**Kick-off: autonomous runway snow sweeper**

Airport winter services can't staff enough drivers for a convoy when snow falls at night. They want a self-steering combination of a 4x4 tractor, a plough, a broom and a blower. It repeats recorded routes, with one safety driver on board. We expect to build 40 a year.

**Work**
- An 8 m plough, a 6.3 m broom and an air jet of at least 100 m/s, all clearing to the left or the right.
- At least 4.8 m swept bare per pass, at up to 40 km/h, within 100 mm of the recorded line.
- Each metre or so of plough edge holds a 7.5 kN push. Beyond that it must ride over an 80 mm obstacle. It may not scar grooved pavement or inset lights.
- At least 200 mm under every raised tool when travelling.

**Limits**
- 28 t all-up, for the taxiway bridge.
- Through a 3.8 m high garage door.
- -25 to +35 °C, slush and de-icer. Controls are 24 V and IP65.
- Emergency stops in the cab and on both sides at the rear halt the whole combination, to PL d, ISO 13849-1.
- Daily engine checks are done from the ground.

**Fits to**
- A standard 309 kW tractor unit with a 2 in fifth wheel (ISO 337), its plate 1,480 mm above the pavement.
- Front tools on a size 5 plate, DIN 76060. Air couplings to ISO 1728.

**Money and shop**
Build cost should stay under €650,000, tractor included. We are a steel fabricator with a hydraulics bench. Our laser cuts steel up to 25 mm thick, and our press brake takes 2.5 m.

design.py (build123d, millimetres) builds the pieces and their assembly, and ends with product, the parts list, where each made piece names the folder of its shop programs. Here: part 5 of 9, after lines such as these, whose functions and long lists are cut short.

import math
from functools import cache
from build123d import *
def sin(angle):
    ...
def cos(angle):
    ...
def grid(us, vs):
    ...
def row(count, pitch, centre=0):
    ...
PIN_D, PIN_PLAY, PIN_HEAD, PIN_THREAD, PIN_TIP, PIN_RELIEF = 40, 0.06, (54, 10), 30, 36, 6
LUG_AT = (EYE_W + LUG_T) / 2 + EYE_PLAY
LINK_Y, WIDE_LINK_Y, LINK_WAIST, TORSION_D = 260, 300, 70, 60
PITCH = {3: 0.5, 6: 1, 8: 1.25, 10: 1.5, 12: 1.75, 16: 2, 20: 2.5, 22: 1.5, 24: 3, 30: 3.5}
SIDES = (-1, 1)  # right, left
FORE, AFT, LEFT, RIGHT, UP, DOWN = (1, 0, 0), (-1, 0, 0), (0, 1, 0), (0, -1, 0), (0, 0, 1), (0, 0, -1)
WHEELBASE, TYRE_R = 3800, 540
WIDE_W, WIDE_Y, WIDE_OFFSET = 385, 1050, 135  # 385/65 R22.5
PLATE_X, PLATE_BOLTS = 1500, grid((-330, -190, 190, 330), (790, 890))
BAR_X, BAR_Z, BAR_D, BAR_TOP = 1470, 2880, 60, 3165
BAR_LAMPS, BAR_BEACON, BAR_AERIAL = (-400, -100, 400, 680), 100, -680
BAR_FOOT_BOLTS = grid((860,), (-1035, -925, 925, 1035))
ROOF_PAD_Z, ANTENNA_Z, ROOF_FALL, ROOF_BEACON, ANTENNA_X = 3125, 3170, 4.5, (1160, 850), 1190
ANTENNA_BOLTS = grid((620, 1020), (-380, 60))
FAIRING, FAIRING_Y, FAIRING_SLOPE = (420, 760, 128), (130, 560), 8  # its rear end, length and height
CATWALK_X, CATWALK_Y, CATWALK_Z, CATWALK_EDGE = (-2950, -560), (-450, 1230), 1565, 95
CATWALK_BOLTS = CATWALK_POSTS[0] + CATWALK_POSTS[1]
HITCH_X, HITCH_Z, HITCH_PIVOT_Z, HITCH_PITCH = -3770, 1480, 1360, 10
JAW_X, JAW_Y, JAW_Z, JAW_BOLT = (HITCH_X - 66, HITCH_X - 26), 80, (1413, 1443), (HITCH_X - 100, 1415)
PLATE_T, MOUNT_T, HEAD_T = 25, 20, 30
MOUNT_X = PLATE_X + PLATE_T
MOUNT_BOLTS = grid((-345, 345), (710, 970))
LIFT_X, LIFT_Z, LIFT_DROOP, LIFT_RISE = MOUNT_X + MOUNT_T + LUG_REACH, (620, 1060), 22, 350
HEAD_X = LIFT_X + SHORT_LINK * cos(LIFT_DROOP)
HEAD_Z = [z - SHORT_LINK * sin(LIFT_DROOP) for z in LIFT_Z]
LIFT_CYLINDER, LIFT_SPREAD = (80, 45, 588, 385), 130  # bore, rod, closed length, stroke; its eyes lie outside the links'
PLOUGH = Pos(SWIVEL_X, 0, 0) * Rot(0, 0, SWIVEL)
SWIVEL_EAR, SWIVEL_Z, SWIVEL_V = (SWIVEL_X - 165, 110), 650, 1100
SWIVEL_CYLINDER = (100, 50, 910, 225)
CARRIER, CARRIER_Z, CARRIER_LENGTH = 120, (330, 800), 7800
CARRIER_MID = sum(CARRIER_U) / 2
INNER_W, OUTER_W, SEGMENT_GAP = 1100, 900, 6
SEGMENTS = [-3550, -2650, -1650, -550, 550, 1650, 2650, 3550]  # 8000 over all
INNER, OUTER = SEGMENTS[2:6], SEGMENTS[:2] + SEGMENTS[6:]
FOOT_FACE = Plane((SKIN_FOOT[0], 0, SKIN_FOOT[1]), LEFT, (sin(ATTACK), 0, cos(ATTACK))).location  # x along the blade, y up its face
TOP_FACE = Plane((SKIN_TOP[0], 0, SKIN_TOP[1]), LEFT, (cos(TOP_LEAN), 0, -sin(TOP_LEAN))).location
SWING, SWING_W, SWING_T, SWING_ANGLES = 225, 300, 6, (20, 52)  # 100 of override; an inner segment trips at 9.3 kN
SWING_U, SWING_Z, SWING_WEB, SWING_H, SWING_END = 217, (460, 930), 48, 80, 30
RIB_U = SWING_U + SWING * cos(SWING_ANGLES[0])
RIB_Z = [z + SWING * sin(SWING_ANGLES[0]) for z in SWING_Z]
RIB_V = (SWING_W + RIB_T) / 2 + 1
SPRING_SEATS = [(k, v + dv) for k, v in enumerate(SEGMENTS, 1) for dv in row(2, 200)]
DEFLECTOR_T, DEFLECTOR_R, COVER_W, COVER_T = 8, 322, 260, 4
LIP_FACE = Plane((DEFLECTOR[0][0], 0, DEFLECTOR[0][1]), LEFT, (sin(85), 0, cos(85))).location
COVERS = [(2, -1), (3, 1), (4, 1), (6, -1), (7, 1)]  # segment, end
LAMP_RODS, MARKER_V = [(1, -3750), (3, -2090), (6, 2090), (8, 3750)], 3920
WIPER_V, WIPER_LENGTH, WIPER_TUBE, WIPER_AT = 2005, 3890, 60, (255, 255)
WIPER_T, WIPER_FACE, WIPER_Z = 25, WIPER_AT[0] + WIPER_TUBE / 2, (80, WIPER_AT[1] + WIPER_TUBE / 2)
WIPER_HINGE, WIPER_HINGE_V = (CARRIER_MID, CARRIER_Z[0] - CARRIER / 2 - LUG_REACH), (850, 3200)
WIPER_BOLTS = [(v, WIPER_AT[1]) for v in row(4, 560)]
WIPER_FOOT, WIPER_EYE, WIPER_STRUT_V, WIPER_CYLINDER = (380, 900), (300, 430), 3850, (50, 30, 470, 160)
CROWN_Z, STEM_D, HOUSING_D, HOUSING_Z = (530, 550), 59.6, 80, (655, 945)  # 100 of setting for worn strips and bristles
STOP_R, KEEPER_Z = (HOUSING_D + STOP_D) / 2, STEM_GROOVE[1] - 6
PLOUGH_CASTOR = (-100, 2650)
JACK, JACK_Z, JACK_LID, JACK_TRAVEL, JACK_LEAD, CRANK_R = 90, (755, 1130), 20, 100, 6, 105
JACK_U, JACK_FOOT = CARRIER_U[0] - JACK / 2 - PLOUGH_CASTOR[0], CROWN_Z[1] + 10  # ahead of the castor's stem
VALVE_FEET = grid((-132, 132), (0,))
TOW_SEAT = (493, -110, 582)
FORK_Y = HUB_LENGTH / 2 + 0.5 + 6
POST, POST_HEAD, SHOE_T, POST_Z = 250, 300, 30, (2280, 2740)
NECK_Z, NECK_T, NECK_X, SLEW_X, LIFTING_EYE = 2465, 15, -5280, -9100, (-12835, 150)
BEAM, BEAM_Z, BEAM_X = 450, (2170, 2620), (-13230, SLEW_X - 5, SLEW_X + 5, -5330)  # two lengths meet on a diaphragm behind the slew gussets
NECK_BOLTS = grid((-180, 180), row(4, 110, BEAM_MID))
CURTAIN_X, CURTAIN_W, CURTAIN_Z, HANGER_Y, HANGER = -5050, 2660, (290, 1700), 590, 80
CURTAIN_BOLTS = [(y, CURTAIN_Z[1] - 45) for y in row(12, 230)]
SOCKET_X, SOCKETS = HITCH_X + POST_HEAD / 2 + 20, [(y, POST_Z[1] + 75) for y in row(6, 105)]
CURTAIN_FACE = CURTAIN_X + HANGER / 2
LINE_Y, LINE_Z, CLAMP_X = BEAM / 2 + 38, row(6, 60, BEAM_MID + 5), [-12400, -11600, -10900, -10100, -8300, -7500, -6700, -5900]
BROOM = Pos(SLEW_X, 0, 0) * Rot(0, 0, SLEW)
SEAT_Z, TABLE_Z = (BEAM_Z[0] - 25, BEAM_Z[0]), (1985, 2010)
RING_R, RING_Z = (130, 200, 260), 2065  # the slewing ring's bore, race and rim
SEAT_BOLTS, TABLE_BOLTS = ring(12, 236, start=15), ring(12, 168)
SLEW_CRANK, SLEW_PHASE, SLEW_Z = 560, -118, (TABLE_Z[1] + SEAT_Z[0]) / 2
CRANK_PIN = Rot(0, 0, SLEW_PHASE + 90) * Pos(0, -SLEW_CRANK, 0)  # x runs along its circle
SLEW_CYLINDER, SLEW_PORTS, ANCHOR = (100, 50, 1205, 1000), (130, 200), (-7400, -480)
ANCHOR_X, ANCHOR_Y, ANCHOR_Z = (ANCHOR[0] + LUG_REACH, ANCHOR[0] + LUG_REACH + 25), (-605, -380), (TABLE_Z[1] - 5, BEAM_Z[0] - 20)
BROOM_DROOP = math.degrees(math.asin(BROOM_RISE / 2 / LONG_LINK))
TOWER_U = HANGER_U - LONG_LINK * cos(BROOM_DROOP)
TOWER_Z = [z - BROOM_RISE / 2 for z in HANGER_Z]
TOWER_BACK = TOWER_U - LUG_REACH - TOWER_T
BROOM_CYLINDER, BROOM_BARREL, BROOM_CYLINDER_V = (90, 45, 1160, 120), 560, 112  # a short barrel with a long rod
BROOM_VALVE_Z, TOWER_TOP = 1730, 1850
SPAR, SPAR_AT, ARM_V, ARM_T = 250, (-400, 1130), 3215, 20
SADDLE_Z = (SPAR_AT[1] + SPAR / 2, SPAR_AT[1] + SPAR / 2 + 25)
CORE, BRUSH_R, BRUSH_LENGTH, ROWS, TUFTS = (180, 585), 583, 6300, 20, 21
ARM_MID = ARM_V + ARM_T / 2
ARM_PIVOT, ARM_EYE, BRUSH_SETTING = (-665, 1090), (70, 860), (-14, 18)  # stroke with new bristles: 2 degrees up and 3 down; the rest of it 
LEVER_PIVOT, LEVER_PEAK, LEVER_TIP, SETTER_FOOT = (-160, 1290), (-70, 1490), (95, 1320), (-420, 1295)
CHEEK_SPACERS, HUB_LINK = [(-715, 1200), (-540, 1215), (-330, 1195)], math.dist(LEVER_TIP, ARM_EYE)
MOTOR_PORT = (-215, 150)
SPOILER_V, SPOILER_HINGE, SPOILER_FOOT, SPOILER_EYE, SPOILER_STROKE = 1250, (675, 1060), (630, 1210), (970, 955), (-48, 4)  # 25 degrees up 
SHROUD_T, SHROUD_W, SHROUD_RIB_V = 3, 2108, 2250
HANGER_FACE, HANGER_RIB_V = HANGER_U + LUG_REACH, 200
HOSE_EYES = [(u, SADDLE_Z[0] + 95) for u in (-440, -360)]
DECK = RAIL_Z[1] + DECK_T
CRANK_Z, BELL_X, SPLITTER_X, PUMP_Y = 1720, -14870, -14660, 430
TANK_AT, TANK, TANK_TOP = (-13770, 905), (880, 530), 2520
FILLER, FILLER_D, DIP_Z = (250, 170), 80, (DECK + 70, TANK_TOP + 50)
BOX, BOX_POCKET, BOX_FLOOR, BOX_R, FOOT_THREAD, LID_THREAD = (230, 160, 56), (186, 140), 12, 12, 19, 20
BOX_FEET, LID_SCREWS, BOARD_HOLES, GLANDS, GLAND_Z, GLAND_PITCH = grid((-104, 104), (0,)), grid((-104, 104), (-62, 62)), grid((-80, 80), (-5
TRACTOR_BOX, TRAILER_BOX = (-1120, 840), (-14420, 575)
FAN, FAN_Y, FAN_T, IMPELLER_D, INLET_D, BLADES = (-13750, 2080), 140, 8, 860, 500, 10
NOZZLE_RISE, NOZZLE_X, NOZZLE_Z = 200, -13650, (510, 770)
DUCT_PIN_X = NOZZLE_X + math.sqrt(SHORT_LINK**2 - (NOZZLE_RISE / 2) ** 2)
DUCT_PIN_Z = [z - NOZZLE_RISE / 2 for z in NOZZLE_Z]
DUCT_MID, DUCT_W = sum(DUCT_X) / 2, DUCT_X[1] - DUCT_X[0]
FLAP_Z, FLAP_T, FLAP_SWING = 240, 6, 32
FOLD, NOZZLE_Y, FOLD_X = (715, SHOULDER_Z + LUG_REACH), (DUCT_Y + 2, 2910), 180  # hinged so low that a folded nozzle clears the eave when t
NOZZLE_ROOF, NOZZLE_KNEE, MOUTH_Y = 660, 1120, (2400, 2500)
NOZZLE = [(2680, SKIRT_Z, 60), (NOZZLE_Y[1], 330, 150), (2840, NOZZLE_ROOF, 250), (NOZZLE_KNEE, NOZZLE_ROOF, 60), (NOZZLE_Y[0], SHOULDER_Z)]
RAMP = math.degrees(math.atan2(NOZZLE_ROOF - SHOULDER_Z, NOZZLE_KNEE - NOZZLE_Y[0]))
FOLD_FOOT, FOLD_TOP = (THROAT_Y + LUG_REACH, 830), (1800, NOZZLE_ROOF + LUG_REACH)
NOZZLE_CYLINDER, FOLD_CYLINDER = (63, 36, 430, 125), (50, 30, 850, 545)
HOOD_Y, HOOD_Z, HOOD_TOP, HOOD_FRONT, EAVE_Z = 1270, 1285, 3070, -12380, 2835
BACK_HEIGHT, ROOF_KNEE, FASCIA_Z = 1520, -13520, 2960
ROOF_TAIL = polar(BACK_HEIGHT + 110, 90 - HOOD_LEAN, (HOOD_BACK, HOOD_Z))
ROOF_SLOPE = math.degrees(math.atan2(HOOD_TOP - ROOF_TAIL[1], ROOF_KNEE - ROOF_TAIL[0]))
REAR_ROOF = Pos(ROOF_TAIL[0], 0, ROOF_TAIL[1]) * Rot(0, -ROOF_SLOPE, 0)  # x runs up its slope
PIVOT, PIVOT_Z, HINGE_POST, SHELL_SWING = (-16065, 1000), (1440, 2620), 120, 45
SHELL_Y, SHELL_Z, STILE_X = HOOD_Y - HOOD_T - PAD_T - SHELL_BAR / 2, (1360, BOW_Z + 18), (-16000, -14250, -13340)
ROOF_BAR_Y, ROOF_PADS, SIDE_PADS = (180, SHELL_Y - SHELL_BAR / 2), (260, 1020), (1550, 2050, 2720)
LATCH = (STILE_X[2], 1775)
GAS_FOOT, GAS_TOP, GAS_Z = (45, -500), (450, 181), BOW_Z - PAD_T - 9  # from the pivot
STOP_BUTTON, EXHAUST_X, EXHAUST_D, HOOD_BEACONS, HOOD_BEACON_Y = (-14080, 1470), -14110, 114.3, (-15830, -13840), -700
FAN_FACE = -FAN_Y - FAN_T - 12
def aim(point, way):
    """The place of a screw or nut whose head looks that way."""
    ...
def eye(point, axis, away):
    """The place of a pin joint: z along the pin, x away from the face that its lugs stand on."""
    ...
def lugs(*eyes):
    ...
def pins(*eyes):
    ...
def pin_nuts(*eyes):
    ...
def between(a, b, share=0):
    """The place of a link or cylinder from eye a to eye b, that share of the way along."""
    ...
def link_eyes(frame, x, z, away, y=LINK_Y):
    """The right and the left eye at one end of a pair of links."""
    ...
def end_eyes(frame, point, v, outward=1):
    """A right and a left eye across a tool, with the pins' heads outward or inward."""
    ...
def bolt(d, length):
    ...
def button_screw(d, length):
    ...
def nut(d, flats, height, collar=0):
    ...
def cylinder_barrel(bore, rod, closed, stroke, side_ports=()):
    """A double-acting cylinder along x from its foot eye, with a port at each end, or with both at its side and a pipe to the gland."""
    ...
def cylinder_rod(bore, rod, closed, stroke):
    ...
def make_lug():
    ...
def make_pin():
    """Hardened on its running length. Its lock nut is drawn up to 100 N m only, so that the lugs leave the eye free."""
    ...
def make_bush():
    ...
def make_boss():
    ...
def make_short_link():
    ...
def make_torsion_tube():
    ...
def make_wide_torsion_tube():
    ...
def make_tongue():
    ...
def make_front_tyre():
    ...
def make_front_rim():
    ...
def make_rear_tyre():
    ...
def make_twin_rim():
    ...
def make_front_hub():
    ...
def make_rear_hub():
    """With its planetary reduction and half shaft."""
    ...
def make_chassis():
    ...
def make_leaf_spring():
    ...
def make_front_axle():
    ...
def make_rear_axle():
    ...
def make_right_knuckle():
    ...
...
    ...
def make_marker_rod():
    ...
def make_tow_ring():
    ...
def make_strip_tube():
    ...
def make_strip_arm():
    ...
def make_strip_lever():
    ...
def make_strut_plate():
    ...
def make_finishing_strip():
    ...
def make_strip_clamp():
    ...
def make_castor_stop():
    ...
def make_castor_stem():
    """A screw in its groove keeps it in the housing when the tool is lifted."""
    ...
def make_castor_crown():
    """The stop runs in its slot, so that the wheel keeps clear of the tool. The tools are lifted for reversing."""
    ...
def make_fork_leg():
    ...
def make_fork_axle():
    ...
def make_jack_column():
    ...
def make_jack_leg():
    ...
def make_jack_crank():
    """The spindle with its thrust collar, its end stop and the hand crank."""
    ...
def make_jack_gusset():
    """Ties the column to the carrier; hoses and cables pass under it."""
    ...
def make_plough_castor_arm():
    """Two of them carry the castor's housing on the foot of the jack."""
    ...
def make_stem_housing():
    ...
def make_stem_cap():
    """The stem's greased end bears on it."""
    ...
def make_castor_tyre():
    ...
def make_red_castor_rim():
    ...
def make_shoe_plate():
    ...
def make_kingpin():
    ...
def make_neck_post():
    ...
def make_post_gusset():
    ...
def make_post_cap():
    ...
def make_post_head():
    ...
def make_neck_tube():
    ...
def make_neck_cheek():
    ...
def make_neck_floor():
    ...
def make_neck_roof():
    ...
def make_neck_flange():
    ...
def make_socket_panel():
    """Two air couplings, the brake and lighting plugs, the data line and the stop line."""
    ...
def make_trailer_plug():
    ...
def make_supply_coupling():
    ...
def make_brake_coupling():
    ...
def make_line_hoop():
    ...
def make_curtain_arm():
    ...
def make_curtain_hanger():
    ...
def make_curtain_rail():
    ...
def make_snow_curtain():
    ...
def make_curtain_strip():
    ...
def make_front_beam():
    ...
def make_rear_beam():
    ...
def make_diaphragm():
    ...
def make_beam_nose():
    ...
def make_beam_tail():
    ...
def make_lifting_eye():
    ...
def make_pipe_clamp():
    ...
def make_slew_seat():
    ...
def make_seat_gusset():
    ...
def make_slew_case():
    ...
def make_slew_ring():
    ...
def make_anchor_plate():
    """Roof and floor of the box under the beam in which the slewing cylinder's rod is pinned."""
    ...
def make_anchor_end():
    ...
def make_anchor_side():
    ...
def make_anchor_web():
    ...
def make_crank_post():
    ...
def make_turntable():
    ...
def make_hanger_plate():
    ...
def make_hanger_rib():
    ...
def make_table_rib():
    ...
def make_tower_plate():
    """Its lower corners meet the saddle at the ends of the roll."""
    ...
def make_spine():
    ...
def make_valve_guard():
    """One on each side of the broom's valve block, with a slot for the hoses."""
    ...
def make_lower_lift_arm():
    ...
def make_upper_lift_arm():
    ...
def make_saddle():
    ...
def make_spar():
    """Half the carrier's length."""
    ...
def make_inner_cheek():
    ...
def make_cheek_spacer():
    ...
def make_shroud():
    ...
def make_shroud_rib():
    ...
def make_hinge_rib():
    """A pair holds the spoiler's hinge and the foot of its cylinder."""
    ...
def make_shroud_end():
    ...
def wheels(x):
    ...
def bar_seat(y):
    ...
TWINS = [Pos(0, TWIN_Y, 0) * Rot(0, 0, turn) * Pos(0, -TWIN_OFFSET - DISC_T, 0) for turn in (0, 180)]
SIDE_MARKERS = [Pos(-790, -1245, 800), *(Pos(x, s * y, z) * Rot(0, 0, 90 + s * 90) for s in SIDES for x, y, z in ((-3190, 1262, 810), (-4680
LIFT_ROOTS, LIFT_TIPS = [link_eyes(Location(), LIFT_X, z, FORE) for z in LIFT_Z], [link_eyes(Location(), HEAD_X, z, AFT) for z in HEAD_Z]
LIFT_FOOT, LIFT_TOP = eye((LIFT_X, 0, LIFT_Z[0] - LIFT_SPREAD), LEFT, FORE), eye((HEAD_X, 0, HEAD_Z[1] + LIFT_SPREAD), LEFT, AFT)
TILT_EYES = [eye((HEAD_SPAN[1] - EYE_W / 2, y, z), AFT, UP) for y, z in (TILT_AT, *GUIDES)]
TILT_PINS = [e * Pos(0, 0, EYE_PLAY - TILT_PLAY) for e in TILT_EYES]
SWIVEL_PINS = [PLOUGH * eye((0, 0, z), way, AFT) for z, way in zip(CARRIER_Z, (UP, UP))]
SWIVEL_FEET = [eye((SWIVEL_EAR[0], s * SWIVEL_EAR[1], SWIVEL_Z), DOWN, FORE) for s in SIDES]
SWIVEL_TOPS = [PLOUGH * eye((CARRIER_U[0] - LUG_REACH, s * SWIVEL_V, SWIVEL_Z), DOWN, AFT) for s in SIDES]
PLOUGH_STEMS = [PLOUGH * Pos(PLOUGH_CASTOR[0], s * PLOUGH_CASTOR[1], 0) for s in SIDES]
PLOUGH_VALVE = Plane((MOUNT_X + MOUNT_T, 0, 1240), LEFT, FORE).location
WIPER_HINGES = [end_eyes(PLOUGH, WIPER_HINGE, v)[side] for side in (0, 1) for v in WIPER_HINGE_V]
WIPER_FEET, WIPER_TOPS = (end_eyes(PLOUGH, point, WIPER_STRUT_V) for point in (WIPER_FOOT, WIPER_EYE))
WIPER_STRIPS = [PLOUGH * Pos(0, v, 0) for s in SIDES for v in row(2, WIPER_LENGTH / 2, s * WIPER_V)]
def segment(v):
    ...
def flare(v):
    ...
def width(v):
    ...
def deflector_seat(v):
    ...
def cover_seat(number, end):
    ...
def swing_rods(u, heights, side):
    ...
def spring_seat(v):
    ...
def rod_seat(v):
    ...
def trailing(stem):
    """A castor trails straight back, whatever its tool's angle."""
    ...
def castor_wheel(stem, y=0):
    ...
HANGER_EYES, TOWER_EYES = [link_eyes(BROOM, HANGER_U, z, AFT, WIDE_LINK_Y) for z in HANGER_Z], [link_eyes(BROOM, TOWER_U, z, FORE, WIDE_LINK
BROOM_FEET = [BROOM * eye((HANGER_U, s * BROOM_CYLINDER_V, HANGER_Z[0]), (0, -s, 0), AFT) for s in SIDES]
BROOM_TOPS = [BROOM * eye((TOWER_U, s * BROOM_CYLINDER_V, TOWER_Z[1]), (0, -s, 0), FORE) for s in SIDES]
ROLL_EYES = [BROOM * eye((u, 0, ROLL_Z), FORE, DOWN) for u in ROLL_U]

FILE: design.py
BROOM_VALVE = BROOM * Plane((TOWER_BACK, 0, BROOM_VALVE_Z), LEFT, AFT).location
SHORT_BARREL = (*BROOM_CYLINDER[:2], BROOM_BARREL, BROOM_CYLINDER[3])
SLEW_FOOT, SLEW_TOP = BROOM * CRANK_PIN * eye((0, 0, SLEW_Z), DOWN, FORE), eye((*ANCHOR, SLEW_Z), DOWN, AFT)
LIFT_ARMS = [[BROOM * Pos(TOWER_U, s * WIDE_LINK_Y, z) * Rot(0, -BROOM_DROOP, 0) for s in SIDES] for z in TOWER_Z]
ARM_PIVOTS, LEVER_PIVOTS, LEVER_PEAKS, LEVER_TIPS, SETTER_PINS = (end_eyes(BROOM, point, ARM_MID) for point in (ARM_PIVOT, LEVER_PIVOT, LEVER_PEAK, LEVER_TIP, SETTER_FOOT))
ARM_EYES, SETTER_FEET = (end_eyes(BROOM, point, ARM_MID, -1) for point in (ARM_EYE, SETTER_FOOT))
SPOILER_HINGES, SPOILER_FEET, SPOILER_TOPS = (end_eyes(BROOM, point, SPOILER_V, -1) for point in (SPOILER_HINGE, SPOILER_FOOT, SPOILER_EYE))
SHROUDS = [BROOM * Pos(0, v, 0) for v in row(3, SHROUD_W)]


FAN_AXIS = Pos(FAN[0], 0, FAN[1])
FAN_SEAT = FAN_AXIS * Pos(0, FAN_FACE, 0) * Rot(90, 0, 0)
NOZZLE_ROOTS, NOZZLE_TIPS = [link_eyes(Location(), NOZZLE_X, z, FORE) for z in NOZZLE_Z], [link_eyes(Location(), DUCT_PIN_X, z, AFT) for z in DUCT_PIN_Z]
NOZZLE_FOOT, NOZZLE_TOP = eye((NOZZLE_X, 0, NOZZLE_Z[0]), LEFT, FORE), eye((DUCT_PIN_X, 0, DUCT_PIN_Z[1]), LEFT, AFT)
DUCT_SIDES = [Pos(DUCT_MID, 0, 0) * Rot(0, 0, 90 - s * 90) for s in SIDES]
NOZZLES = [side * Pos(0, *FOLD) * Rot(fold, 0, 0) * Pos(0, -FOLD[0], -FOLD[1]) for side, fold in zip(DUCT_SIDES, (0, 90))]
FOLD_EYES = [side * eye((s * FOLD_X, *FOLD), (s, 0, 0), UP) for side in DUCT_SIDES for s in SIDES]
FOLD_FEET = [side * eye((0, *FOLD_FOOT), FORE, LEFT) for side in DUCT_SIDES]
FOLD_TOPS = [nozzle * eye((0, *FOLD_TOP), FORE, UP) for nozzle in NOZZLES]
NOZZLE_BARS = [*(Pos(0, *NOZZLE[-1]) * Rot(RAMP, 0, 0) * Pos(0, y, 0) for y in (95, 265)), Pos(0, FOLD_TOP[0], NOZZLE_ROOF)]
FLAP = Pos(0, 0, FLAP_Z) * Rot(-FLAP_SWING, 0, 0)
TANKS = [Pos(TANK_AT[0], s * TANK_AT[1], 0) for s in SIDES]
PUMP_SEATS = [Plane((SPLITTER_X, y, CRANK_Z), LEFT, FORE).location for y in (-PUMP_Y, PUMP_Y, 0)]
BOXES = [Pos(*TRACTOR_BOX, CATWALK_Z), Pos(*TRAILER_BOX, DECK)]
SHELLS = [Pos(PIVOT[0], s * PIVOT[1], 0) for s in SIDES]


def on_roof(x):
    """A place on the roof's outer face."""
    return REAR_ROOF * Pos((x - ROOF_TAIL[0]) / cos(ROOF_SLOPE), 0, 0) if x < ROOF_KNEE else Pos(x, 0, HOOD_TOP)


ROOF_BARS = [on_roof(x) for x in STILE_X]
SHELL_PADS = [place for s in SIDES for place in (*(bar * Pos(0, s * y, 0) for bar in ROOF_BARS for y in ROOF_PADS), *(eye((x, s * HOOD_Y, z), (0, s, 0), FORE) for x, z in grid(STILE_X, SIDE_PADS)))]
SHELL_HINGES = [shell * eye((0, 0, z), UP, (0, s, 0)) for shell, s in zip(SHELLS, SIDES) for z in PIVOT_Z]
GAS_FEET, GAS_TOPS = ([shell * eye((x, s * y, GAS_Z), UP, FORE) for shell, s in zip(SHELLS, SIDES)] for x, y in (GAS_FOOT, GAS_TOP))
LATCHES = [Plane((LATCH[0], s * HOOD_Y, LATCH[1]), FORE, (0, s, 0)).location for s in SIDES]
HOOD_LAMPS = [on_roof(x) * Pos(0, HOOD_BEACON_Y, 0) for x in HOOD_BEACONS]


# ---------------------------------------------------------------- words for the product

S355, S235 = "structural steel S355", "mild steel S235"
DARK, YELLOW, BLACK, TRIM = "#3b4048 paint", "#f3c300 paint", "#1e2023 paint", "#34373c plastic"
COIL_R = 55
TRUCK = "4x4 tractor unit: diesel motor 309 kW, 12-speed gearbox, planetary hubs, steering servo, 2 in fifth wheel"
CRANK_JACK = "weld-on crank jack, 90 square, 30 kN, with self-locking lead screw Tr30x6"


def made(folder, material, finish, **more):
    return {"folder": folder, "material": material, "finish": finish, **more}


def bought(name, finish, grams, **more):
    return {"bought": name, "finish": finish, "grams": grams, **more}


def cylinder_name(bore, rod, closed, stroke, ends="spherical eyes"):
    return f"hydraulic cylinder {bore}/{rod} x {stroke}, 200 bar, with {ends} and position sensor"


def tapped(d, mouths, way, depth, male=False, pitch=0):
    return [{"male": male, "d": d, "pitch": pitch or PITCH[d], "from": list(m), "to": list(Vector(m) + Vector(way) * depth)} for m in mouths]


def stud(d, length):
    return tapped(d, [(0, 0, 0)], DOWN, length, True)


def copies(name, first, last):
    return [f"{name}-{k}" for k in range(first, last + 1)]


def spot(place, *point):
    return list((place * Pos(*point or (0, 0, 0))).position)


def heading(bearing, rise=0):
    return cos(bearing) * cos(rise), sin(bearing) * cos(rise), sin(rise)


def hinge(moves, on, place, span=None, name=None, **more):
    """It turns about the place's z."""
    return {"name": name or moves, "type": "hinge", "on": on, "moves": moves, "at": spot(place), "axis": list(Plane(place).z_dir), **({"range": span} if span else {}), **more}


def loop(a, b, place):
    return {"between": [a, b], "at": spot(place), "axis": list(Plane(place).z_dir)}


def across(frame, x, z, side):
    return frame * aim((x, 0, z), (0, side, 0))


def parallelogram(name, span, on, arms, moves, frame, root, tip, side, **more):
    """The joints and the loop of a lower and an upper arm; root and tip are (x, [lower z, upper z])."""
    roots, tips = ([across(frame, x, z, side) for z in heights] for x, heights in (root, tip))
    return [hinge(arms[0], on, roots[0], span, name, **more), hinge(arms[1], on, roots[1]), hinge(moves, arms[0], tips[0])], [loop(arms[1], moves, tips[1])]


def ram(cylinder, on, moves, foot, top, **more):
    """The joints and the loop of a cylinder."""
    barrel, rod = f"{cylinder} barrel", f"{cylinder} rod"
    slide = {"name": rod, "type": "slide", "on": barrel, "moves": rod, "at": spot(foot), "axis": list((top.position - foot.position).normalized()), **more}
    return [hinge(barrel, on, foot), slide], [loop(rod, moves, top)]


def span_of(foot, top):
    return (top.position - foot.position).length


def drive(joint, fixed, moving, rated, peak, speed, brake=True):
    return {"joint": joint, "by": [fixed, moving], "rated": rated, "peak": peak, "speed": speed, "brake": brake}


def joined(how, piece, *others):
    return [[piece, other, how] for other in others]


def put(way, travel, *names):
    return {"put": list(names), "from": list(way), "travel": travel}


def put_by(path, *names):
    return {"put": list(names), "path": [list(Vector(way) * travel) for way, travel in path]}


def lay(*names):
    return {"put": list(names)}


def group(name, *steps):
    return {"group": name, "steps": list(steps)}


def line(d, *legs, finish="black rubber", radius=250):
    """A cable or hose, rounded at its corners. Each leg is a body, a frame and the corners in that frame."""
    corners = [(body, Vector(spot(frame, *point))) for body, frame, *points in legs for point in points]
    runs = [b[1] - a[1] for a, b in zip(corners, corners[1:])]
    wants = [0, *(sin(a.get_angle(b) / 2) / cos(a.get_angle(b) / 2) for a, b in zip(runs, runs[1:])), 0]
    stations = [(*corners[0], runs[0])]
    for k in range(1, len(runs)):
        reach = wants[k] * min(radius, *(0.98 * runs[j].length / (wants[j] + wants[j + 1]) for j in (k - 1, k)))
        stations += [(corners[k][0], corners[k][1] + run.normalized() * reach * s, run) for s, run in zip(SIDES, runs[k - 1 :])]
    stations.append((*corners[-1], runs[-1]))
    return {"d": d, "finish": finish, "through": [[body, list(point), list(way.normalized())] for body, point, way in stations]}


def coiled(cab, socket, sag, turns):
    """A coiled line from the cab's back wall to a socket on the neck."""
    spine = Edge.make_bezier(Vector(cab) + Vector(AFT) * 150, Vector(-2300, socket[1], sag), Vector(socket) + Vector(330, 0, -130))
    through = [["tractor", list(cab), AFT]]
    for k in range(4 * turns + 1):
        axis = spine % (k / 4 / turns)
        out = Vector(LEFT).cross(axis).normalized().rotate(Axis((0, 0, 0), axis), 90 * k)
        through.append(["tractor", list(spine @ (k / 4 / turns) + out * COIL_R), list((axis.cross(out) * math.tau * COIL_R + axis * spine.length / turns).normalized())])
    return {"d": 12, "finish": "black rubber", "through": [*through, ["trailer", list(socket), AFT]]}


def cylinder_port(foot, top, cylinder, k):
    bore, _, closed, _ = cylinder
    return between(foot, top) * Pos((90, closed - 77)[k], 0, bore / 2 + 22)


def valve_port(block, section, k):
    return block * Pos(row(4, 52)[section], 22 * SIDES[k], 116)


def gland(box, k):
    """Its z runs outward."""
    return box * aim((GLANDS[k], -BOX[1] / 2, GLAND_Z), RIGHT)


def fold_hose(side, k):
    """It meets the barrel near its foot, where that moves least, and runs along it to the port."""
    bore, _, closed, _ = FOLD_CYLINDER
    along = [(170, 0, 310), (170, 0, 110), (closed - 77, 0, 110)] if k else [(90, 0, 310)]
    return f"{HANDS[side]} fold barrel", between(FOLD_FEET[side], FOLD_TOPS[side]), *along, (along[-1][0], 0, bore / 2 + 22)


def from_tank(side, pipe_at, height):
    return "trailer", TANKS[side], (*pipe_at, DIP_Z[1]), (*pipe_at, height)


def to_hinge(side):
    """Along the deck to a shell's hinge, with slack for its swing."""
    return (-14450, 300, 1540), (-14450, side * 250, 1500), (-14700, side * 400, DECK + 15), (-15900, side * 400, DECK + 15), (-15960, side * 700, 1500), (-15960, side * 950, 1600), (PIVOT[0] + 30, side * PIVOT[1], 1700)


def motor_hose(k, side):
    """Through the stands on the spar, down behind it, under the arm and forward to the motor."""
    (u, z), v, port = HOSE_EYES[1 - k], side * (ARM_V + ARM_T + MOTOR_PORT[1]), CORE[1] - 35 * SIDES[k]
    return [(u, side * (2800 - 100 * k), z), (-660 - 40 * k, side * (2950 - 100 * k), z), (-640, side * (3000 - 60 * k), 880 - 90 * k), (-540, v, 850 - 90 * k), (-200, v, port), (CORE[0] + MOTOR_PORT[0], v, port)]


def along_spar(section, k, v):
    """From the broom's valve block along the back of the spar, and up over it at v."""
    u, z = SPAR_AT[0] - SPAR / 2 - 12 * section + 14, SADDLE_Z[0] - 28 + 14 * k
    return ("tower", valve_port(BROOM_VALVE, section, k), (0, 0, 0), (0, 0, 90 + 20 * k)), ("broom", BROOM, (-740, math.copysign(120, v), z), (u, math.copysign(480, v), z), (u, v - math.copysign(70, v), z), (u, v, z + 75), (u + 150, v, z + 75))


if __name__ == "__main__":
    PIN_NUT, ROD_NUT, LOCK_NUT, PANEL_NUT = nut(PIN_THREAD, 46, 24, 6), nut(20, 30, 18, 6), nut(10, 16, 8.4, 3), nut(22, 27, 8)
    assembly = Compound(children=[
        # Tractor
        make_chassis(),  # Chassis
        *[Pos(x, s * 370, 0) * make_leaf_spring() for x in (0, -WHEELBASE) for s in SIDES],  # Leaf spring
        make_front_axle(),  # Front axle
        Pos(-WHEELBASE, 0, 0) * make_rear_axle(),  # Rear axle
        make_truck_engine(),  # Truck engine
        make_truck_radiator(),  # Truck radiator
        make_truck_gearbox(),  # Truck gearbox
        make_front_shaft(),  # Front shaft
        make_rear_shaft(),  # Rear shaft
        make_steering_gear(),  # Steering gear
        make_pitman_arm(),  # Pitman arm
        make_drag_link(),  # Drag link
        make_track_rod(),  # Track rod
        make_right_knuckle(),  # Right knuckle
        make_left_knuckle(),  # Left knuckle
        *[w * make_front_hub() for w in wheels(0)],  # Front hub
        *[w * Pos(0, WIDE_Y, 0) * make_front_rim() for w in wheels(0)],  # Front rim
        *[w * Pos(0, WIDE_Y, 0) * make_front_tyre() for w in wheels(0)],  # Front tyre
        *[w * make_rear_hub() for w in wheels(-WHEELBASE)],  # Rear hub
        *[w * make_twin_rim() for w in wheels(-WHEELBASE)],  # Twin rim
        *[w * twin * make_rear_tyre() for w in wheels(-WHEELBASE) for twin in TWINS],  # Rear tyre
        make_cab(),  # Cab
        make_cab_roof(),  # Cab roof
        make_windscreen(),  # Windscreen
        make_right_window(),  # Right window
        make_left_window(),  # Left window
        make_sun_visor(),  # Sun visor
        make_front_panel(),  # Front panel
        make_grille(),  # Grille
        make_right_corner(),  # Right corner
        make_left_corner(),  # Left corner
        make_right_headlamp(),  # Right headlamp
        make_left_headlamp(),  # Left headlamp
        make_bumper(),  # Bumper
        make_right_wheel_arch(),  # Right wheel arch
        make_left_wheel_arch(),  # Left wheel arch
        make_right_mirror(),  # Right mirror
        make_left_mirror(),  # Left mirror
        make_kerb_mirror(),  # Kerb mirror
        make_front_mirror(),  # Front mirror
        make_right_handle(),  # Right handle
        make_left_handle(),  # Left handle
        make_right_plough_lamp(),  # Right plough lamp
        make_left_plough_lamp(),  # Left plough lamp
        *[Pos(0, s * 700, 0) * make_seat() for s in SIDES],  # Seat
        make_dashboard(),  # Dashboard
        make_truck_tank(),  # Truck tank
        *[Pos(x, 0, 0) * make_tank_strap() for x in (-2420, -2080)],  # Tank strap
        make_truck_urea_tank(),  # Truck urea tank
        make_truck_urea_cap(),  # Truck urea cap
        make_battery_box(),  # Battery box
        make_silencer(),  # Silencer
        make_right_mudguard(),  # Right mudguard
        make_left_mudguard(),  # Left mudguard
        *[place * make_side_marker() for place in SIDE_MARKERS],  # Side marker
        make_hitch_pedestal(),  # Hitch pedestal
        make_fifth_wheel(),  # Fifth wheel
        make_lamp_bar(),  # Lamp bar
        *[Pos(BAR_FOOT_BOLTS[0][0], s * 980, 0) * make_bar_foot() for s in SIDES],  # Bar foot
        *[Pos(BAR_X, y, BAR_Z + BAR_D / 2) * make_lamp_tab() for y in (*BAR_LAMPS, BAR_BEACON, BAR_AERIAL)],  # Lamp tab
        *[Pos(ROOF_BEACON[0], s * ROOF_BEACON[1], BAR_TOP - 5) * Rot(0, 0, 90 + s * 90) * make_beacon_tab() for s in SIDES],  # Beacon tab
        *[aim((x, y, BAR_TOP - BAR_D / 2), UP) * bolt(10, 25) for x, y in BAR_FOOT_BOLTS],  # Bolt M10x25
        *[bar_seat(y) * make_work_lamp() for y in BAR_LAMPS],  # Work lamp
        bar_seat(BAR_BEACON) * make_blue_beacon(),  # Blue beacon
        bar_seat(BAR_AERIAL) * make_radio_aerial(),  # Radio aerial
        *[Pos(ROOF_BEACON[0], s * ROOF_BEACON[1], BAR_TOP + 5) * make_amber_beacon() for s in SIDES],  # Amber beacon
        make_antenna_plate(),  # Antenna plate
        Pos(FAIRING[0], 0, ANTENNA_Z + 10) * Rot(0, FAIRING_SLOPE, 0) * Pos(0, 0, FAIRING[2]) * make_roof_fairing(),  # Roof fairing
        *[aim((x, y, ANTENNA_Z + 10), UP) * bolt(10, 25) for x, y in ANTENNA_BOLTS],  # Bolt M10x25
        Pos(ANTENNA_X, 0, ANTENNA_Z + 10) * make_antenna(),  # Antenna
        make_catwalk(),  # Catwalk
        *[Pos(x, 0, 0) * make_catwalk_rib() for x in (CATWALK_X[0] + 3, -2490, -1965, -1440, -810, CATWALK_X[1] - 3)],  # Catwalk rib
        *[aim((x, y, CATWALK_Z), UP) * bolt(10, 20) for x, y in CATWALK_BOLTS],  # Bolt M10x20
        # Plough lift
        make_vehicle_plate(),  # Vehicle plate
        *[aim((MOUNT_X, y, z), FORE) * bolt(20, 60) for y, z in PLATE_BOLTS],  # Bolt M20x60
        make_mount_plate(),  # Mount plate
        *[place * make_lug() for place in lugs(*LIFT_ROOTS[0], *LIFT_ROOTS[1], LIFT_FOOT)],  # Lug
        *[aim((MOUNT_X + MOUNT_T, y, z), FORE) * bolt(24, 45) for y, z in MOUNT_BOLTS],  # Bolt M24x45
        PLOUGH_VALVE * make_valve_block(),  # Valve block
        *[PLOUGH_VALVE * Pos(x, y, 10) * bolt(10, 25) for x, y in VALVE_FEET],  # Bolt M10x25
        *[between(a, b) * make_short_link() for ends in zip(LIFT_ROOTS, LIFT_TIPS) for a, b in zip(*ends)],  # Short link
        *[Pos((LIFT_X + HEAD_X) / 2, 0, (a + b) / 2) * make_torsion_tube() for a, b in zip(LIFT_Z, HEAD_Z)],  # Torsion tube
        *[e * make_bush() for a, b in zip(LIFT_ROOTS, LIFT_TIPS) for e in a + b],  # Bush
        between(LIFT_FOOT, LIFT_TOP) * cylinder_barrel(*LIFT_CYLINDER),  # Lift barrel
        between(LIFT_FOOT, LIFT_TOP, 1) * cylinder_rod(*LIFT_CYLINDER),  # Lift rod
        *[place * make_pin() for place in pins(LIFT_FOOT, *LIFT_ROOTS[0], *LIFT_ROOTS[1])],  # Pin
        *[place * PIN_NUT for place in pin_nuts(LIFT_FOOT, *LIFT_ROOTS[0], *LIFT_ROOTS[1])],  # Pin nut
        make_head_plate(),  # Head plate
        *[place * make_lug() for place in lugs(*LIFT_TIPS[0], *LIFT_TIPS[1], LIFT_TOP)],  # Lug
        TILT_EYES[0] * make_boss(),  # Boss
        TILT_EYES[0] * make_bush(),  # Bush
        make_pendulum_plate(),  # Pendulum plate
        *[Pos(0, 0, z + s * LUG_AT) * make_nose_plate() for z in CARRIER_Z for s in SIDES],  # Nose plate
        *[Pos(0, 0, SWIVEL_Z + s * LUG_AT) * make_ear_plate() for s in SIDES],  # Ear plate
        *[e * make_guide_pad() for e in TILT_EYES[1:]],  # Guide pad
        *[e * Pos(0, 0, LUG_AT) * make_guide_washer() for e in TILT_EYES],  # Guide washer
        *[place * make_pin() for place in pins(*TILT_PINS)],  # Pin
        *[place * PIN_NUT for place in pin_nuts(*TILT_PINS)],  # Pin nut
        *[place * make_pin() for place in pins(LIFT_TOP, *LIFT_TIPS[0], *LIFT_TIPS[1])],  # Pin
        *[place * PIN_NUT for place in pin_nuts(LIFT_TOP, *LIFT_TIPS[0], *LIFT_TIPS[1])],  # Pin nut
        *[between(a, b) * cylinder_barrel(*SWIVEL_CYLINDER) for a, b in zip(SWIVEL_FEET, SWIVEL_TOPS)],  # Swivel barrel
        *[between(a, b, 1) * cylinder_rod(*SWIVEL_CYLINDER) for a, b in zip(SWIVEL_FEET, SWIVEL_TOPS)],  # Swivel rod
        *[place * make_pin() for place in pins(*SWIVEL_FEET)],  # Pin
        *[place * PIN_NUT for place in pin_nuts(*SWIVEL_FEET)],  # Pin nut
        # Plough carrier
        PLOUGH * make_carrier_centre(),  # Carrier centre
        *[PLOUGH * Pos(CARRIER_MID, 0, z) * Rot(0, 0, turn) * make_carrier_tube() for z in CARRIER_Z for turn in (0, 180)],  # Carrier tube
        *[segment(s * v) * make_carrier_post() for v in (SWIVEL_V, PLOUGH_CASTOR[1]) for s in SIDES],  # Carrier post
        *[e * make_tongue() for e in SWIVEL_PINS],  # Tongue
        *[place * make_lug() for place in lugs(*SWIVEL_TOPS)],  # Lug
        *[segment(v + s * RIB_V) * make_swing_bracket() for v in SEGMENTS for s in SIDES],  # Swing bracket
        *[segment(v) * make_swing_rest() for v in SEGMENTS],  # Swing rest
        *[segment(s * WIPER_STRUT_V + t * LUG_AT) * make_strut_plate() for s in SIDES for t in SIDES],  # Strut plate
        *[place * make_lug() for place in lugs(*WIPER_HINGES)],  # Lug
        *[stem * Pos(JACK_U, 0, 0) * make_jack_column() for stem in PLOUGH_STEMS],  # Jack column
        *[segment(s * PLOUGH_CASTOR[1] + t * (JACK / 2 + 5)) * make_jack_gusset() for s in SIDES for t in SIDES],  # Jack gusset
        *[stem * Pos(JACK_U, 0, 0) * make_jack_crank() for stem in PLOUGH_STEMS],  # Jack crank
        *[stem * Pos(JACK_U, 0, 0) * make_jack_leg() for stem in PLOUGH_STEMS],  # Jack leg
        *[stem * Pos(0, t * (HOUSING_D / 2 + 5), 0) * make_plough_castor_arm() for stem in PLOUGH_STEMS for t in SIDES],  # Plough castor arm
        *[stem * make_stem_housing() for stem in PLOUGH_STEMS],  # Stem housing
        *[stem * make_stem_cap() for stem in PLOUGH_STEMS],  # Stem cap
        *[stem * make_castor_stop() for stem in PLOUGH_STEMS],  # Castor stop
        *[e * make_bush() for e in SWIVEL_PINS],  # Bush
        *[trailing(stem) * make_castor_crown() for stem in PLOUGH_STEMS],  # Castor crown
        *[trailing(stem) * make_castor_stem() for stem in PLOUGH_STEMS],  # Castor stem
        *[trailing(stem) * Pos(0, s * FORK_Y, 0) * make_fork_leg() for stem in PLOUGH_STEMS for s in SIDES],  # Fork leg
        *[castor_wheel(stem) * make_red_castor_rim() for stem in PLOUGH_STEMS],  # Red castor rim
        *[castor_wheel(stem) * make_castor_tyre() for stem in PLOUGH_STEMS],  # Castor tyre
        *[castor_wheel(stem, FORK_Y + 6) * Rot(-90, 0, 0) * make_fork_axle() for stem in PLOUGH_STEMS],  # Fork axle
        *[castor_wheel(stem, -FORK_Y - 6) * Rot(90, 0, 0) * PIN_NUT for stem in PLOUGH_STEMS],  # Pin nut
        *[stem * aim((-HOUSING_D / 2, 0, KEEPER_Z), AFT) * bolt(10, 16) for stem in PLOUGH_STEMS],  # Bolt M10x16

        # Blade
        *[segment(v) * Pos(SWING_U, 0, SWING_Z[0]) * Rot(0, -SWING_ANGLES[0], 0) * make_swing_link() for v in SEGMENTS],  # Swing link
        *[segment(v) * Pos(SWING_U, 0, SWING_Z[1]) * Rot(0, -SWING_ANGLES[0], 0) * Rot(180, 0, 0) * make_swing_link() for v in SEGMENTS],  # Swing link
        segment(SEGMENTS[0]) * make_right_end_skin(),  # Right end skin
        segment(SEGMENTS[-1]) * make_left_end_skin(),  # Left end skin
        *[segment(v) * make_outer_skin() for v in OUTER[1:3]],  # Outer skin
        *[segment(v) * make_inner_skin() for v in INNER],  # Inner skin
        *[segment(v + s * RIB_V) * make_rib() for v in SEGMENTS for s in SIDES],  # Rib
        *[segment(s * (SEGMENTS[-1] + OUTER_W / 2 - 15)) * make_edge_rib() for s in SIDES],  # Edge rib
        *[segment(v) * TOP_FACE * make_inner_top_rail() for v in INNER],  # Inner top rail
        *[segment(v) * top_face(flare(v)) * make_outer_top_rail() for v in OUTER],  # Outer top rail
        PLOUGH * Pos(*TOW_SEAT) * make_tow_ring(),  # Tow ring
        *[rod_seat(v) * make_rod_foot() for _, v in LAMP_RODS],  # Rod foot
        *[rod_seat(s * MARKER_V) * make_rod_foot() for s in SIDES],  # Rod foot
        *[segment(v) * make_foot_gusset() for _, v in LAMP_RODS],  # Foot gusset
        *[segment(s * MARKER_V) * make_foot_gusset() for s in SIDES],  # Foot gusset
        *[segment(v) * FOOT_FACE * make_inner_strip() for v in INNER],  # Inner strip
        *[segment(v) * FOOT_FACE * make_outer_strip() for v in OUTER],  # Outer strip
        *[segment(v) * FOOT_FACE * make_inner_clamp_bar() for v in INNER],  # Inner clamp bar
        *[segment(v) * FOOT_FACE * make_outer_clamp_bar() for v in OUTER],  # Outer clamp bar
        *[segment(v) * FOOT_FACE * Pos(*spot) * button_screw(10, 50) for v in SEGMENTS for spot in strip_bolts(width(v))],  # Screw M10x50
        *[deflector_seat(v) * make_inner_deflector() for v in INNER],  # Inner deflector
        *[deflector_seat(v) * make_outer_deflector() for v in OUTER],  # Outer deflector
        *[segment(v) * top_face(flare(v)) * Pos(*spot, DEFLECTOR_T) * make_washer_bolt() for v in SEGMENTS for spot in top_bolts(width(v))],  # Washer bolt
        *[cover_seat(*c) * make_joint_cover() for c in COVERS],  # Joint cover
        *[cover_seat(*c) * LIP_FACE * make_cover_strip() for c in COVERS],  # Cover strip
        *[cover_seat(*c) * LIP_FACE * Pos(*spot, COVER_T + 3) * make_rivet() for c in COVERS for spot in cover_rivets(0, 0)],  # Rivet
        *[rod_seat(v) * Pos(0, 0, 35) * make_rod_stud() for _, v in LAMP_RODS],  # Rod stud
        *[rod_seat(v) * Pos(0, 0, 12) * make_lamp_rod() for _, v in LAMP_RODS],  # Lamp rod
        *[rod_seat(v) * Pos(0, 0, 792) * make_work_lamp() for _, v in LAMP_RODS],  # Work lamp
        *[rod_seat(s * MARKER_V) * Pos(0, 0, 12) * make_marker_rod() for s in SIDES],  # Marker rod
        *[place * make_swing_rod() for place in swing_rods(SWING_U, SWING_Z, 1)],  # Swing rod
        *[place * ROD_NUT for place in swing_rods(SWING_U, SWING_Z, -1)],  # Lock nut M20
        *[place * make_swing_rod() for place in swing_rods(RIB_U, RIB_Z, 1)],  # Swing rod
        *[place * ROD_NUT for place in swing_rods(RIB_U, RIB_Z, -1)],  # Lock nut M20
        *[spring_seat(v) * make_segment_spring() for _, v in SPRING_SEATS],  # Segment spring
        *[place * make_pin() for place in pins(*SWIVEL_PINS)],  # Pin
        *[place * PIN_NUT for place in pin_nuts(*SWIVEL_PINS)],  # Pin nut
        *[place * make_pin() for place in pins(*SWIVEL_TOPS)],  # Pin
        *[place * PIN_NUT for place in pin_nuts(*SWIVEL_TOPS)],  # Pin nut
        # Finishing strips
        *[segment(s * WIPER_V) * make_strip_tube() for s in SIDES],  # Strip tube
        *[segment(s * v) * make_strip_arm() for s in SIDES for v in WIPER_HINGE_V],  # Strip arm
        *[segment(s * WIPER_STRUT_V + t * LUG_AT) * make_strip_lever() for s in SIDES for t in SIDES],  # Strip lever
        *[e * make_boss() for e in WIPER_HINGES],  # Boss
        *[e * make_bush() for e in WIPER_HINGES],  # Bush
        *[place * make_finishing_strip() for place in WIPER_STRIPS],  # Finishing strip
        *[place * make_strip_clamp() for place in WIPER_STRIPS],  # Strip clamp
        *[place * aim((WIPER_FACE + WIPER_T + 6, v, z), FORE) * bolt(8, 40) for place in WIPER_STRIPS for v, z in WIPER_BOLTS],  # Bolt M8x40
        *[between(a, b) * cylinder_barrel(*WIPER_CYLINDER) for a, b in zip(WIPER_FEET, WIPER_TOPS)],  # Strip barrel
        *[between(a, b, 1) * cylinder_rod(*WIPER_CYLINDER) for a, b in zip(WIPER_FEET, WIPER_TOPS)],  # Strip rod
        *[place * make_pin() for place in pins(*WIPER_HINGES, *WIPER_FEET)],  # Pin
        *[place * PIN_NUT for place in pin_nuts(*WIPER_HINGES, *WIPER_FEET)],  # Pin nut
        *[place * make_pin() for place in pins(*WIPER_TOPS)],  # Pin
        *[place * PIN_NUT for place in pin_nuts(*WIPER_TOPS)],  # Pin nut
        # Neck
        make_shoe_plate(),  # Shoe plate
        Pos(HITCH_X, 0, HITCH_Z) * make_kingpin(),  # Kingpin
        make_neck_post(),  # Neck post
        *[Pos(HITCH_X, 0, HITCH_Z + SHOE_T) * Rot(0, 0, 90 * k) * make_post_gusset() for k in range(4)],  # Post gusset
        *[Pos(0, 0, z) * make_post_cap() for z in (POST_Z[0], POST_Z[1] - 20)],  # Post cap
        make_post_head(),  # Post head
        make_neck_tube(),  # Neck tube
        make_neck_floor(),  # Neck floor
        make_neck_roof(),  # Neck roof
        *[Pos(0, s * (POST + NECK_T) / 2, 0) * make_neck_cheek() for s in SIDES],  # Neck cheek
        make_neck_flange(),  # Neck flange
        make_socket_panel(),  # Socket panel
        Pos(HITCH_X + 110, 0, POST_Z[1]) * make_line_hoop(),  # Line hoop
        *[Pos(CURTAIN_X, 0, 0) * Rot(0, 0, turn) * make_curtain_arm() for turn in (0, 180)],  # Curtain arm
        *[Pos(CURTAIN_X, s * HANGER_Y, 0) * make_curtain_hanger() for s in SIDES],  # Curtain hanger
        make_curtain_rail(),  # Curtain rail
        *[aim((NECK_X, y, z), FORE) * bolt(24, 45) for y, z in NECK_BOLTS],  # Bolt M24x45
        *[aim((SOCKET_X, *SOCKETS[k]), FORE) * make_trailer_plug() for k in (0, 1, 3, 4)],  # Trailer plug
        aim((SOCKET_X, *SOCKETS[2]), FORE) * make_supply_coupling(),  # Supply coupling
        aim((SOCKET_X, *SOCKETS[5]), FORE) * make_brake_coupling(),  # Brake coupling
        make_snow_curtain(),  # Snow curtain
        make_curtain_strip(),  # Curtain strip
        *[aim((CURTAIN_FACE + 16, y, z), FORE) * bolt(10, 30) for y, z in CURTAIN_BOLTS],  # Bolt M10x30
        make_hitch_lock(),  # Hitch lock
        aim((JAW_BOLT[0], -JAW_Y - 12, JAW_BOLT[1]), RIGHT) * bolt(12, 35),  # Bolt M12x35
        # Beam
        make_front_beam(),  # Front beam
        make_diaphragm(),  # Diaphragm
        make_rear_beam(),  # Rear beam
        make_beam_nose(),  # Beam nose
        make_beam_tail(),  # Beam tail
        *[Pos(LIFTING_EYE[0], s * LIFTING_EYE[1], BEAM_Z[1]) * make_lifting_eye() for s in SIDES],  # Lifting eye
        *[Pos(x, 0, 0) * make_pipe_clamp() for x in CLAMP_X],  # Pipe clamp
        # Broom suspension
        Pos(SLEW_X, 0, 0) * make_slew_seat(),  # Slew seat
        *[Pos(SLEW_X, 0, 0) * Rot(0, 0, turn) * make_seat_gusset() for turn in (0, 180)],  # Seat gusset
        *[Pos(0, 0, z) * make_anchor_plate() for z in (ANCHOR_Z[1], ANCHOR_Z[0] - 20)],  # Anchor plate
        make_anchor_end(),  # Anchor end
        make_anchor_side(),  # Anchor side
        make_anchor_web(),  # Anchor web
        *[place * make_lug() for place in lugs(SLEW_TOP, SLEW_FOOT)],  # Lug
        between(SLEW_FOOT, SLEW_TOP) * cylinder_barrel(*SLEW_CYLINDER, SLEW_PORTS),  # Slew barrel
        between(SLEW_FOOT, SLEW_TOP, 1) * cylinder_rod(*SLEW_CYLINDER),  # Slew rod
        *[place * make_pin() for place in pins(SLEW_TOP, SLEW_FOOT)],  # Pin
        *[place * PIN_NUT for place in pin_nuts(SLEW_TOP, SLEW_FOOT)],  # Pin nut
        Pos(SLEW_X, 0, 0) * make_slew_case(),  # Slew case
        BROOM * make_slew_ring(),  # Slew ring
        *[aim((SLEW_X + x, y, RING_Z), DOWN) * bolt(16, 100) for x, y in SEAT_BOLTS],  # Bolt M16x100
        BROOM * make_turntable(),  # Turntable
        BROOM * CRANK_PIN * make_crank_post(),  # Crank post
        BROOM * make_hanger_plate(),  # Hanger plate
        *[BROOM * Pos(0, s * HANGER_RIB_V, 0) * make_hanger_rib() for s in SIDES],  # Hanger rib
        *[BROOM * Pos(0, s * v, 0) * make_table_rib() for v in (HANGER_RIB_V, 350) for s in SIDES],  # Table rib
        *[place * make_lug() for place in lugs(*HANGER_EYES[0], *HANGER_EYES[1], *BROOM_FEET)],  # Lug
        *[BROOM * aim((u, v, TABLE_Z[0]), DOWN) * bolt(20, 60) for u, v in TABLE_BOLTS],  # Bolt M20x60
        *[place * make_lower_lift_arm() for place in LIFT_ARMS[0]],  # Lower lift arm
        *[place * make_upper_lift_arm() for place in LIFT_ARMS[1]],  # Upper lift arm
        *[e * make_boss() for a, b in zip(HANGER_EYES, TOWER_EYES) for e in a + b],  # Boss
        *[arms[0] * Pos(560, WIDE_LINK_Y, z) * make_wide_torsion_tube() for arms, z in zip(LIFT_ARMS, (35, 15))],  # Wide torsion tube
        *[e * make_bush() for a, b in zip(HANGER_EYES, TOWER_EYES) for e in a + b],  # Bush
        *[between(a, b) * cylinder_barrel(*SHORT_BARREL) for a, b in zip(BROOM_FEET, BROOM_TOPS)],  # Broom barrel
        *[between(a, b, 1) * cylinder_rod(*BROOM_CYLINDER) for a, b in zip(BROOM_FEET, BROOM_TOPS)],  # Broom rod
        *[place * make_pin() for place in pins(*BROOM_FEET, *HANGER_EYES[0], *HANGER_EYES[1])],  # Pin
        *[place * PIN_NUT for place in pin_nuts(*BROOM_FEET, *HANGER_EYES[0], *HANGER_EYES[1])],  # Pin nut
        BROOM * make_tower_plate(),  # Tower plate
        BROOM * make_spine(),  # Spine
        *[BROOM * Pos(0, s * 185, 0) * make_valve_guard() for s in SIDES],  # Valve guard
        *[place * make_lug() for place in lugs(*TOWER_EYES[0], *TOWER_EYES[1], *BROOM_TOPS, *ROLL_EYES)],  # Lug
        *[place * make_pin() for place in pins(*BROOM_TOPS, *TOWER_EYES[0], *TOWER_EYES[1])],  # Pin
        *[place * PIN_NUT for place in pin_nuts(*BROOM_TOPS, *TOWER_EYES[0], *TOWER_EYES[1])],  # Pin nut
        BROOM_VALVE * make_valve_block(),  # Valve block
        *[BROOM_VALVE * Pos(x, y, 10) * bolt(10, 25) for x, y in VALVE_FEET],  # Bolt M10x25
        # Broom
        *[BROOM * Pos(SPAR_AT[0], 0, SPAR_AT[1]) * Rot(0, 0, turn) * make_spar() for turn in (0, 180)],  # Spar
        BROOM * make_saddle(),  # Saddle
        *[e * Rot(0, 0, 180) * make_tongue() for e in ROLL_EYES],  # Tongue
        *[place * make_shroud() for place in SHROUDS],  # Shroud
        *[BROOM * Pos(0, s * SHROUD_RIB_V, 0) * make_shroud_rib() for s in SIDES],  # Shroud rib
        *[BROOM * Pos(0, s * SPOILER_V + t * LUG_AT, 0) * make_hinge_rib() for s in SIDES for t in SIDES],  # Hinge rib
        *[BROOM * Pos(0, s * (1.5 * SHROUD_W + 3), 0) * make_shroud_end() for s in SIDES],  # Shroud end
        *[BROOM * Pos(0, s * (ARM_MID - LUG_AT), 0) * make_inner_cheek() for s in SIDES],  # Inner cheek
        *[BROOM * aim((u, s * ARM_MID, z), LEFT) * make_cheek_spacer() for s in SIDES for u, z in CHEEK_SPACERS],  # Cheek spacer
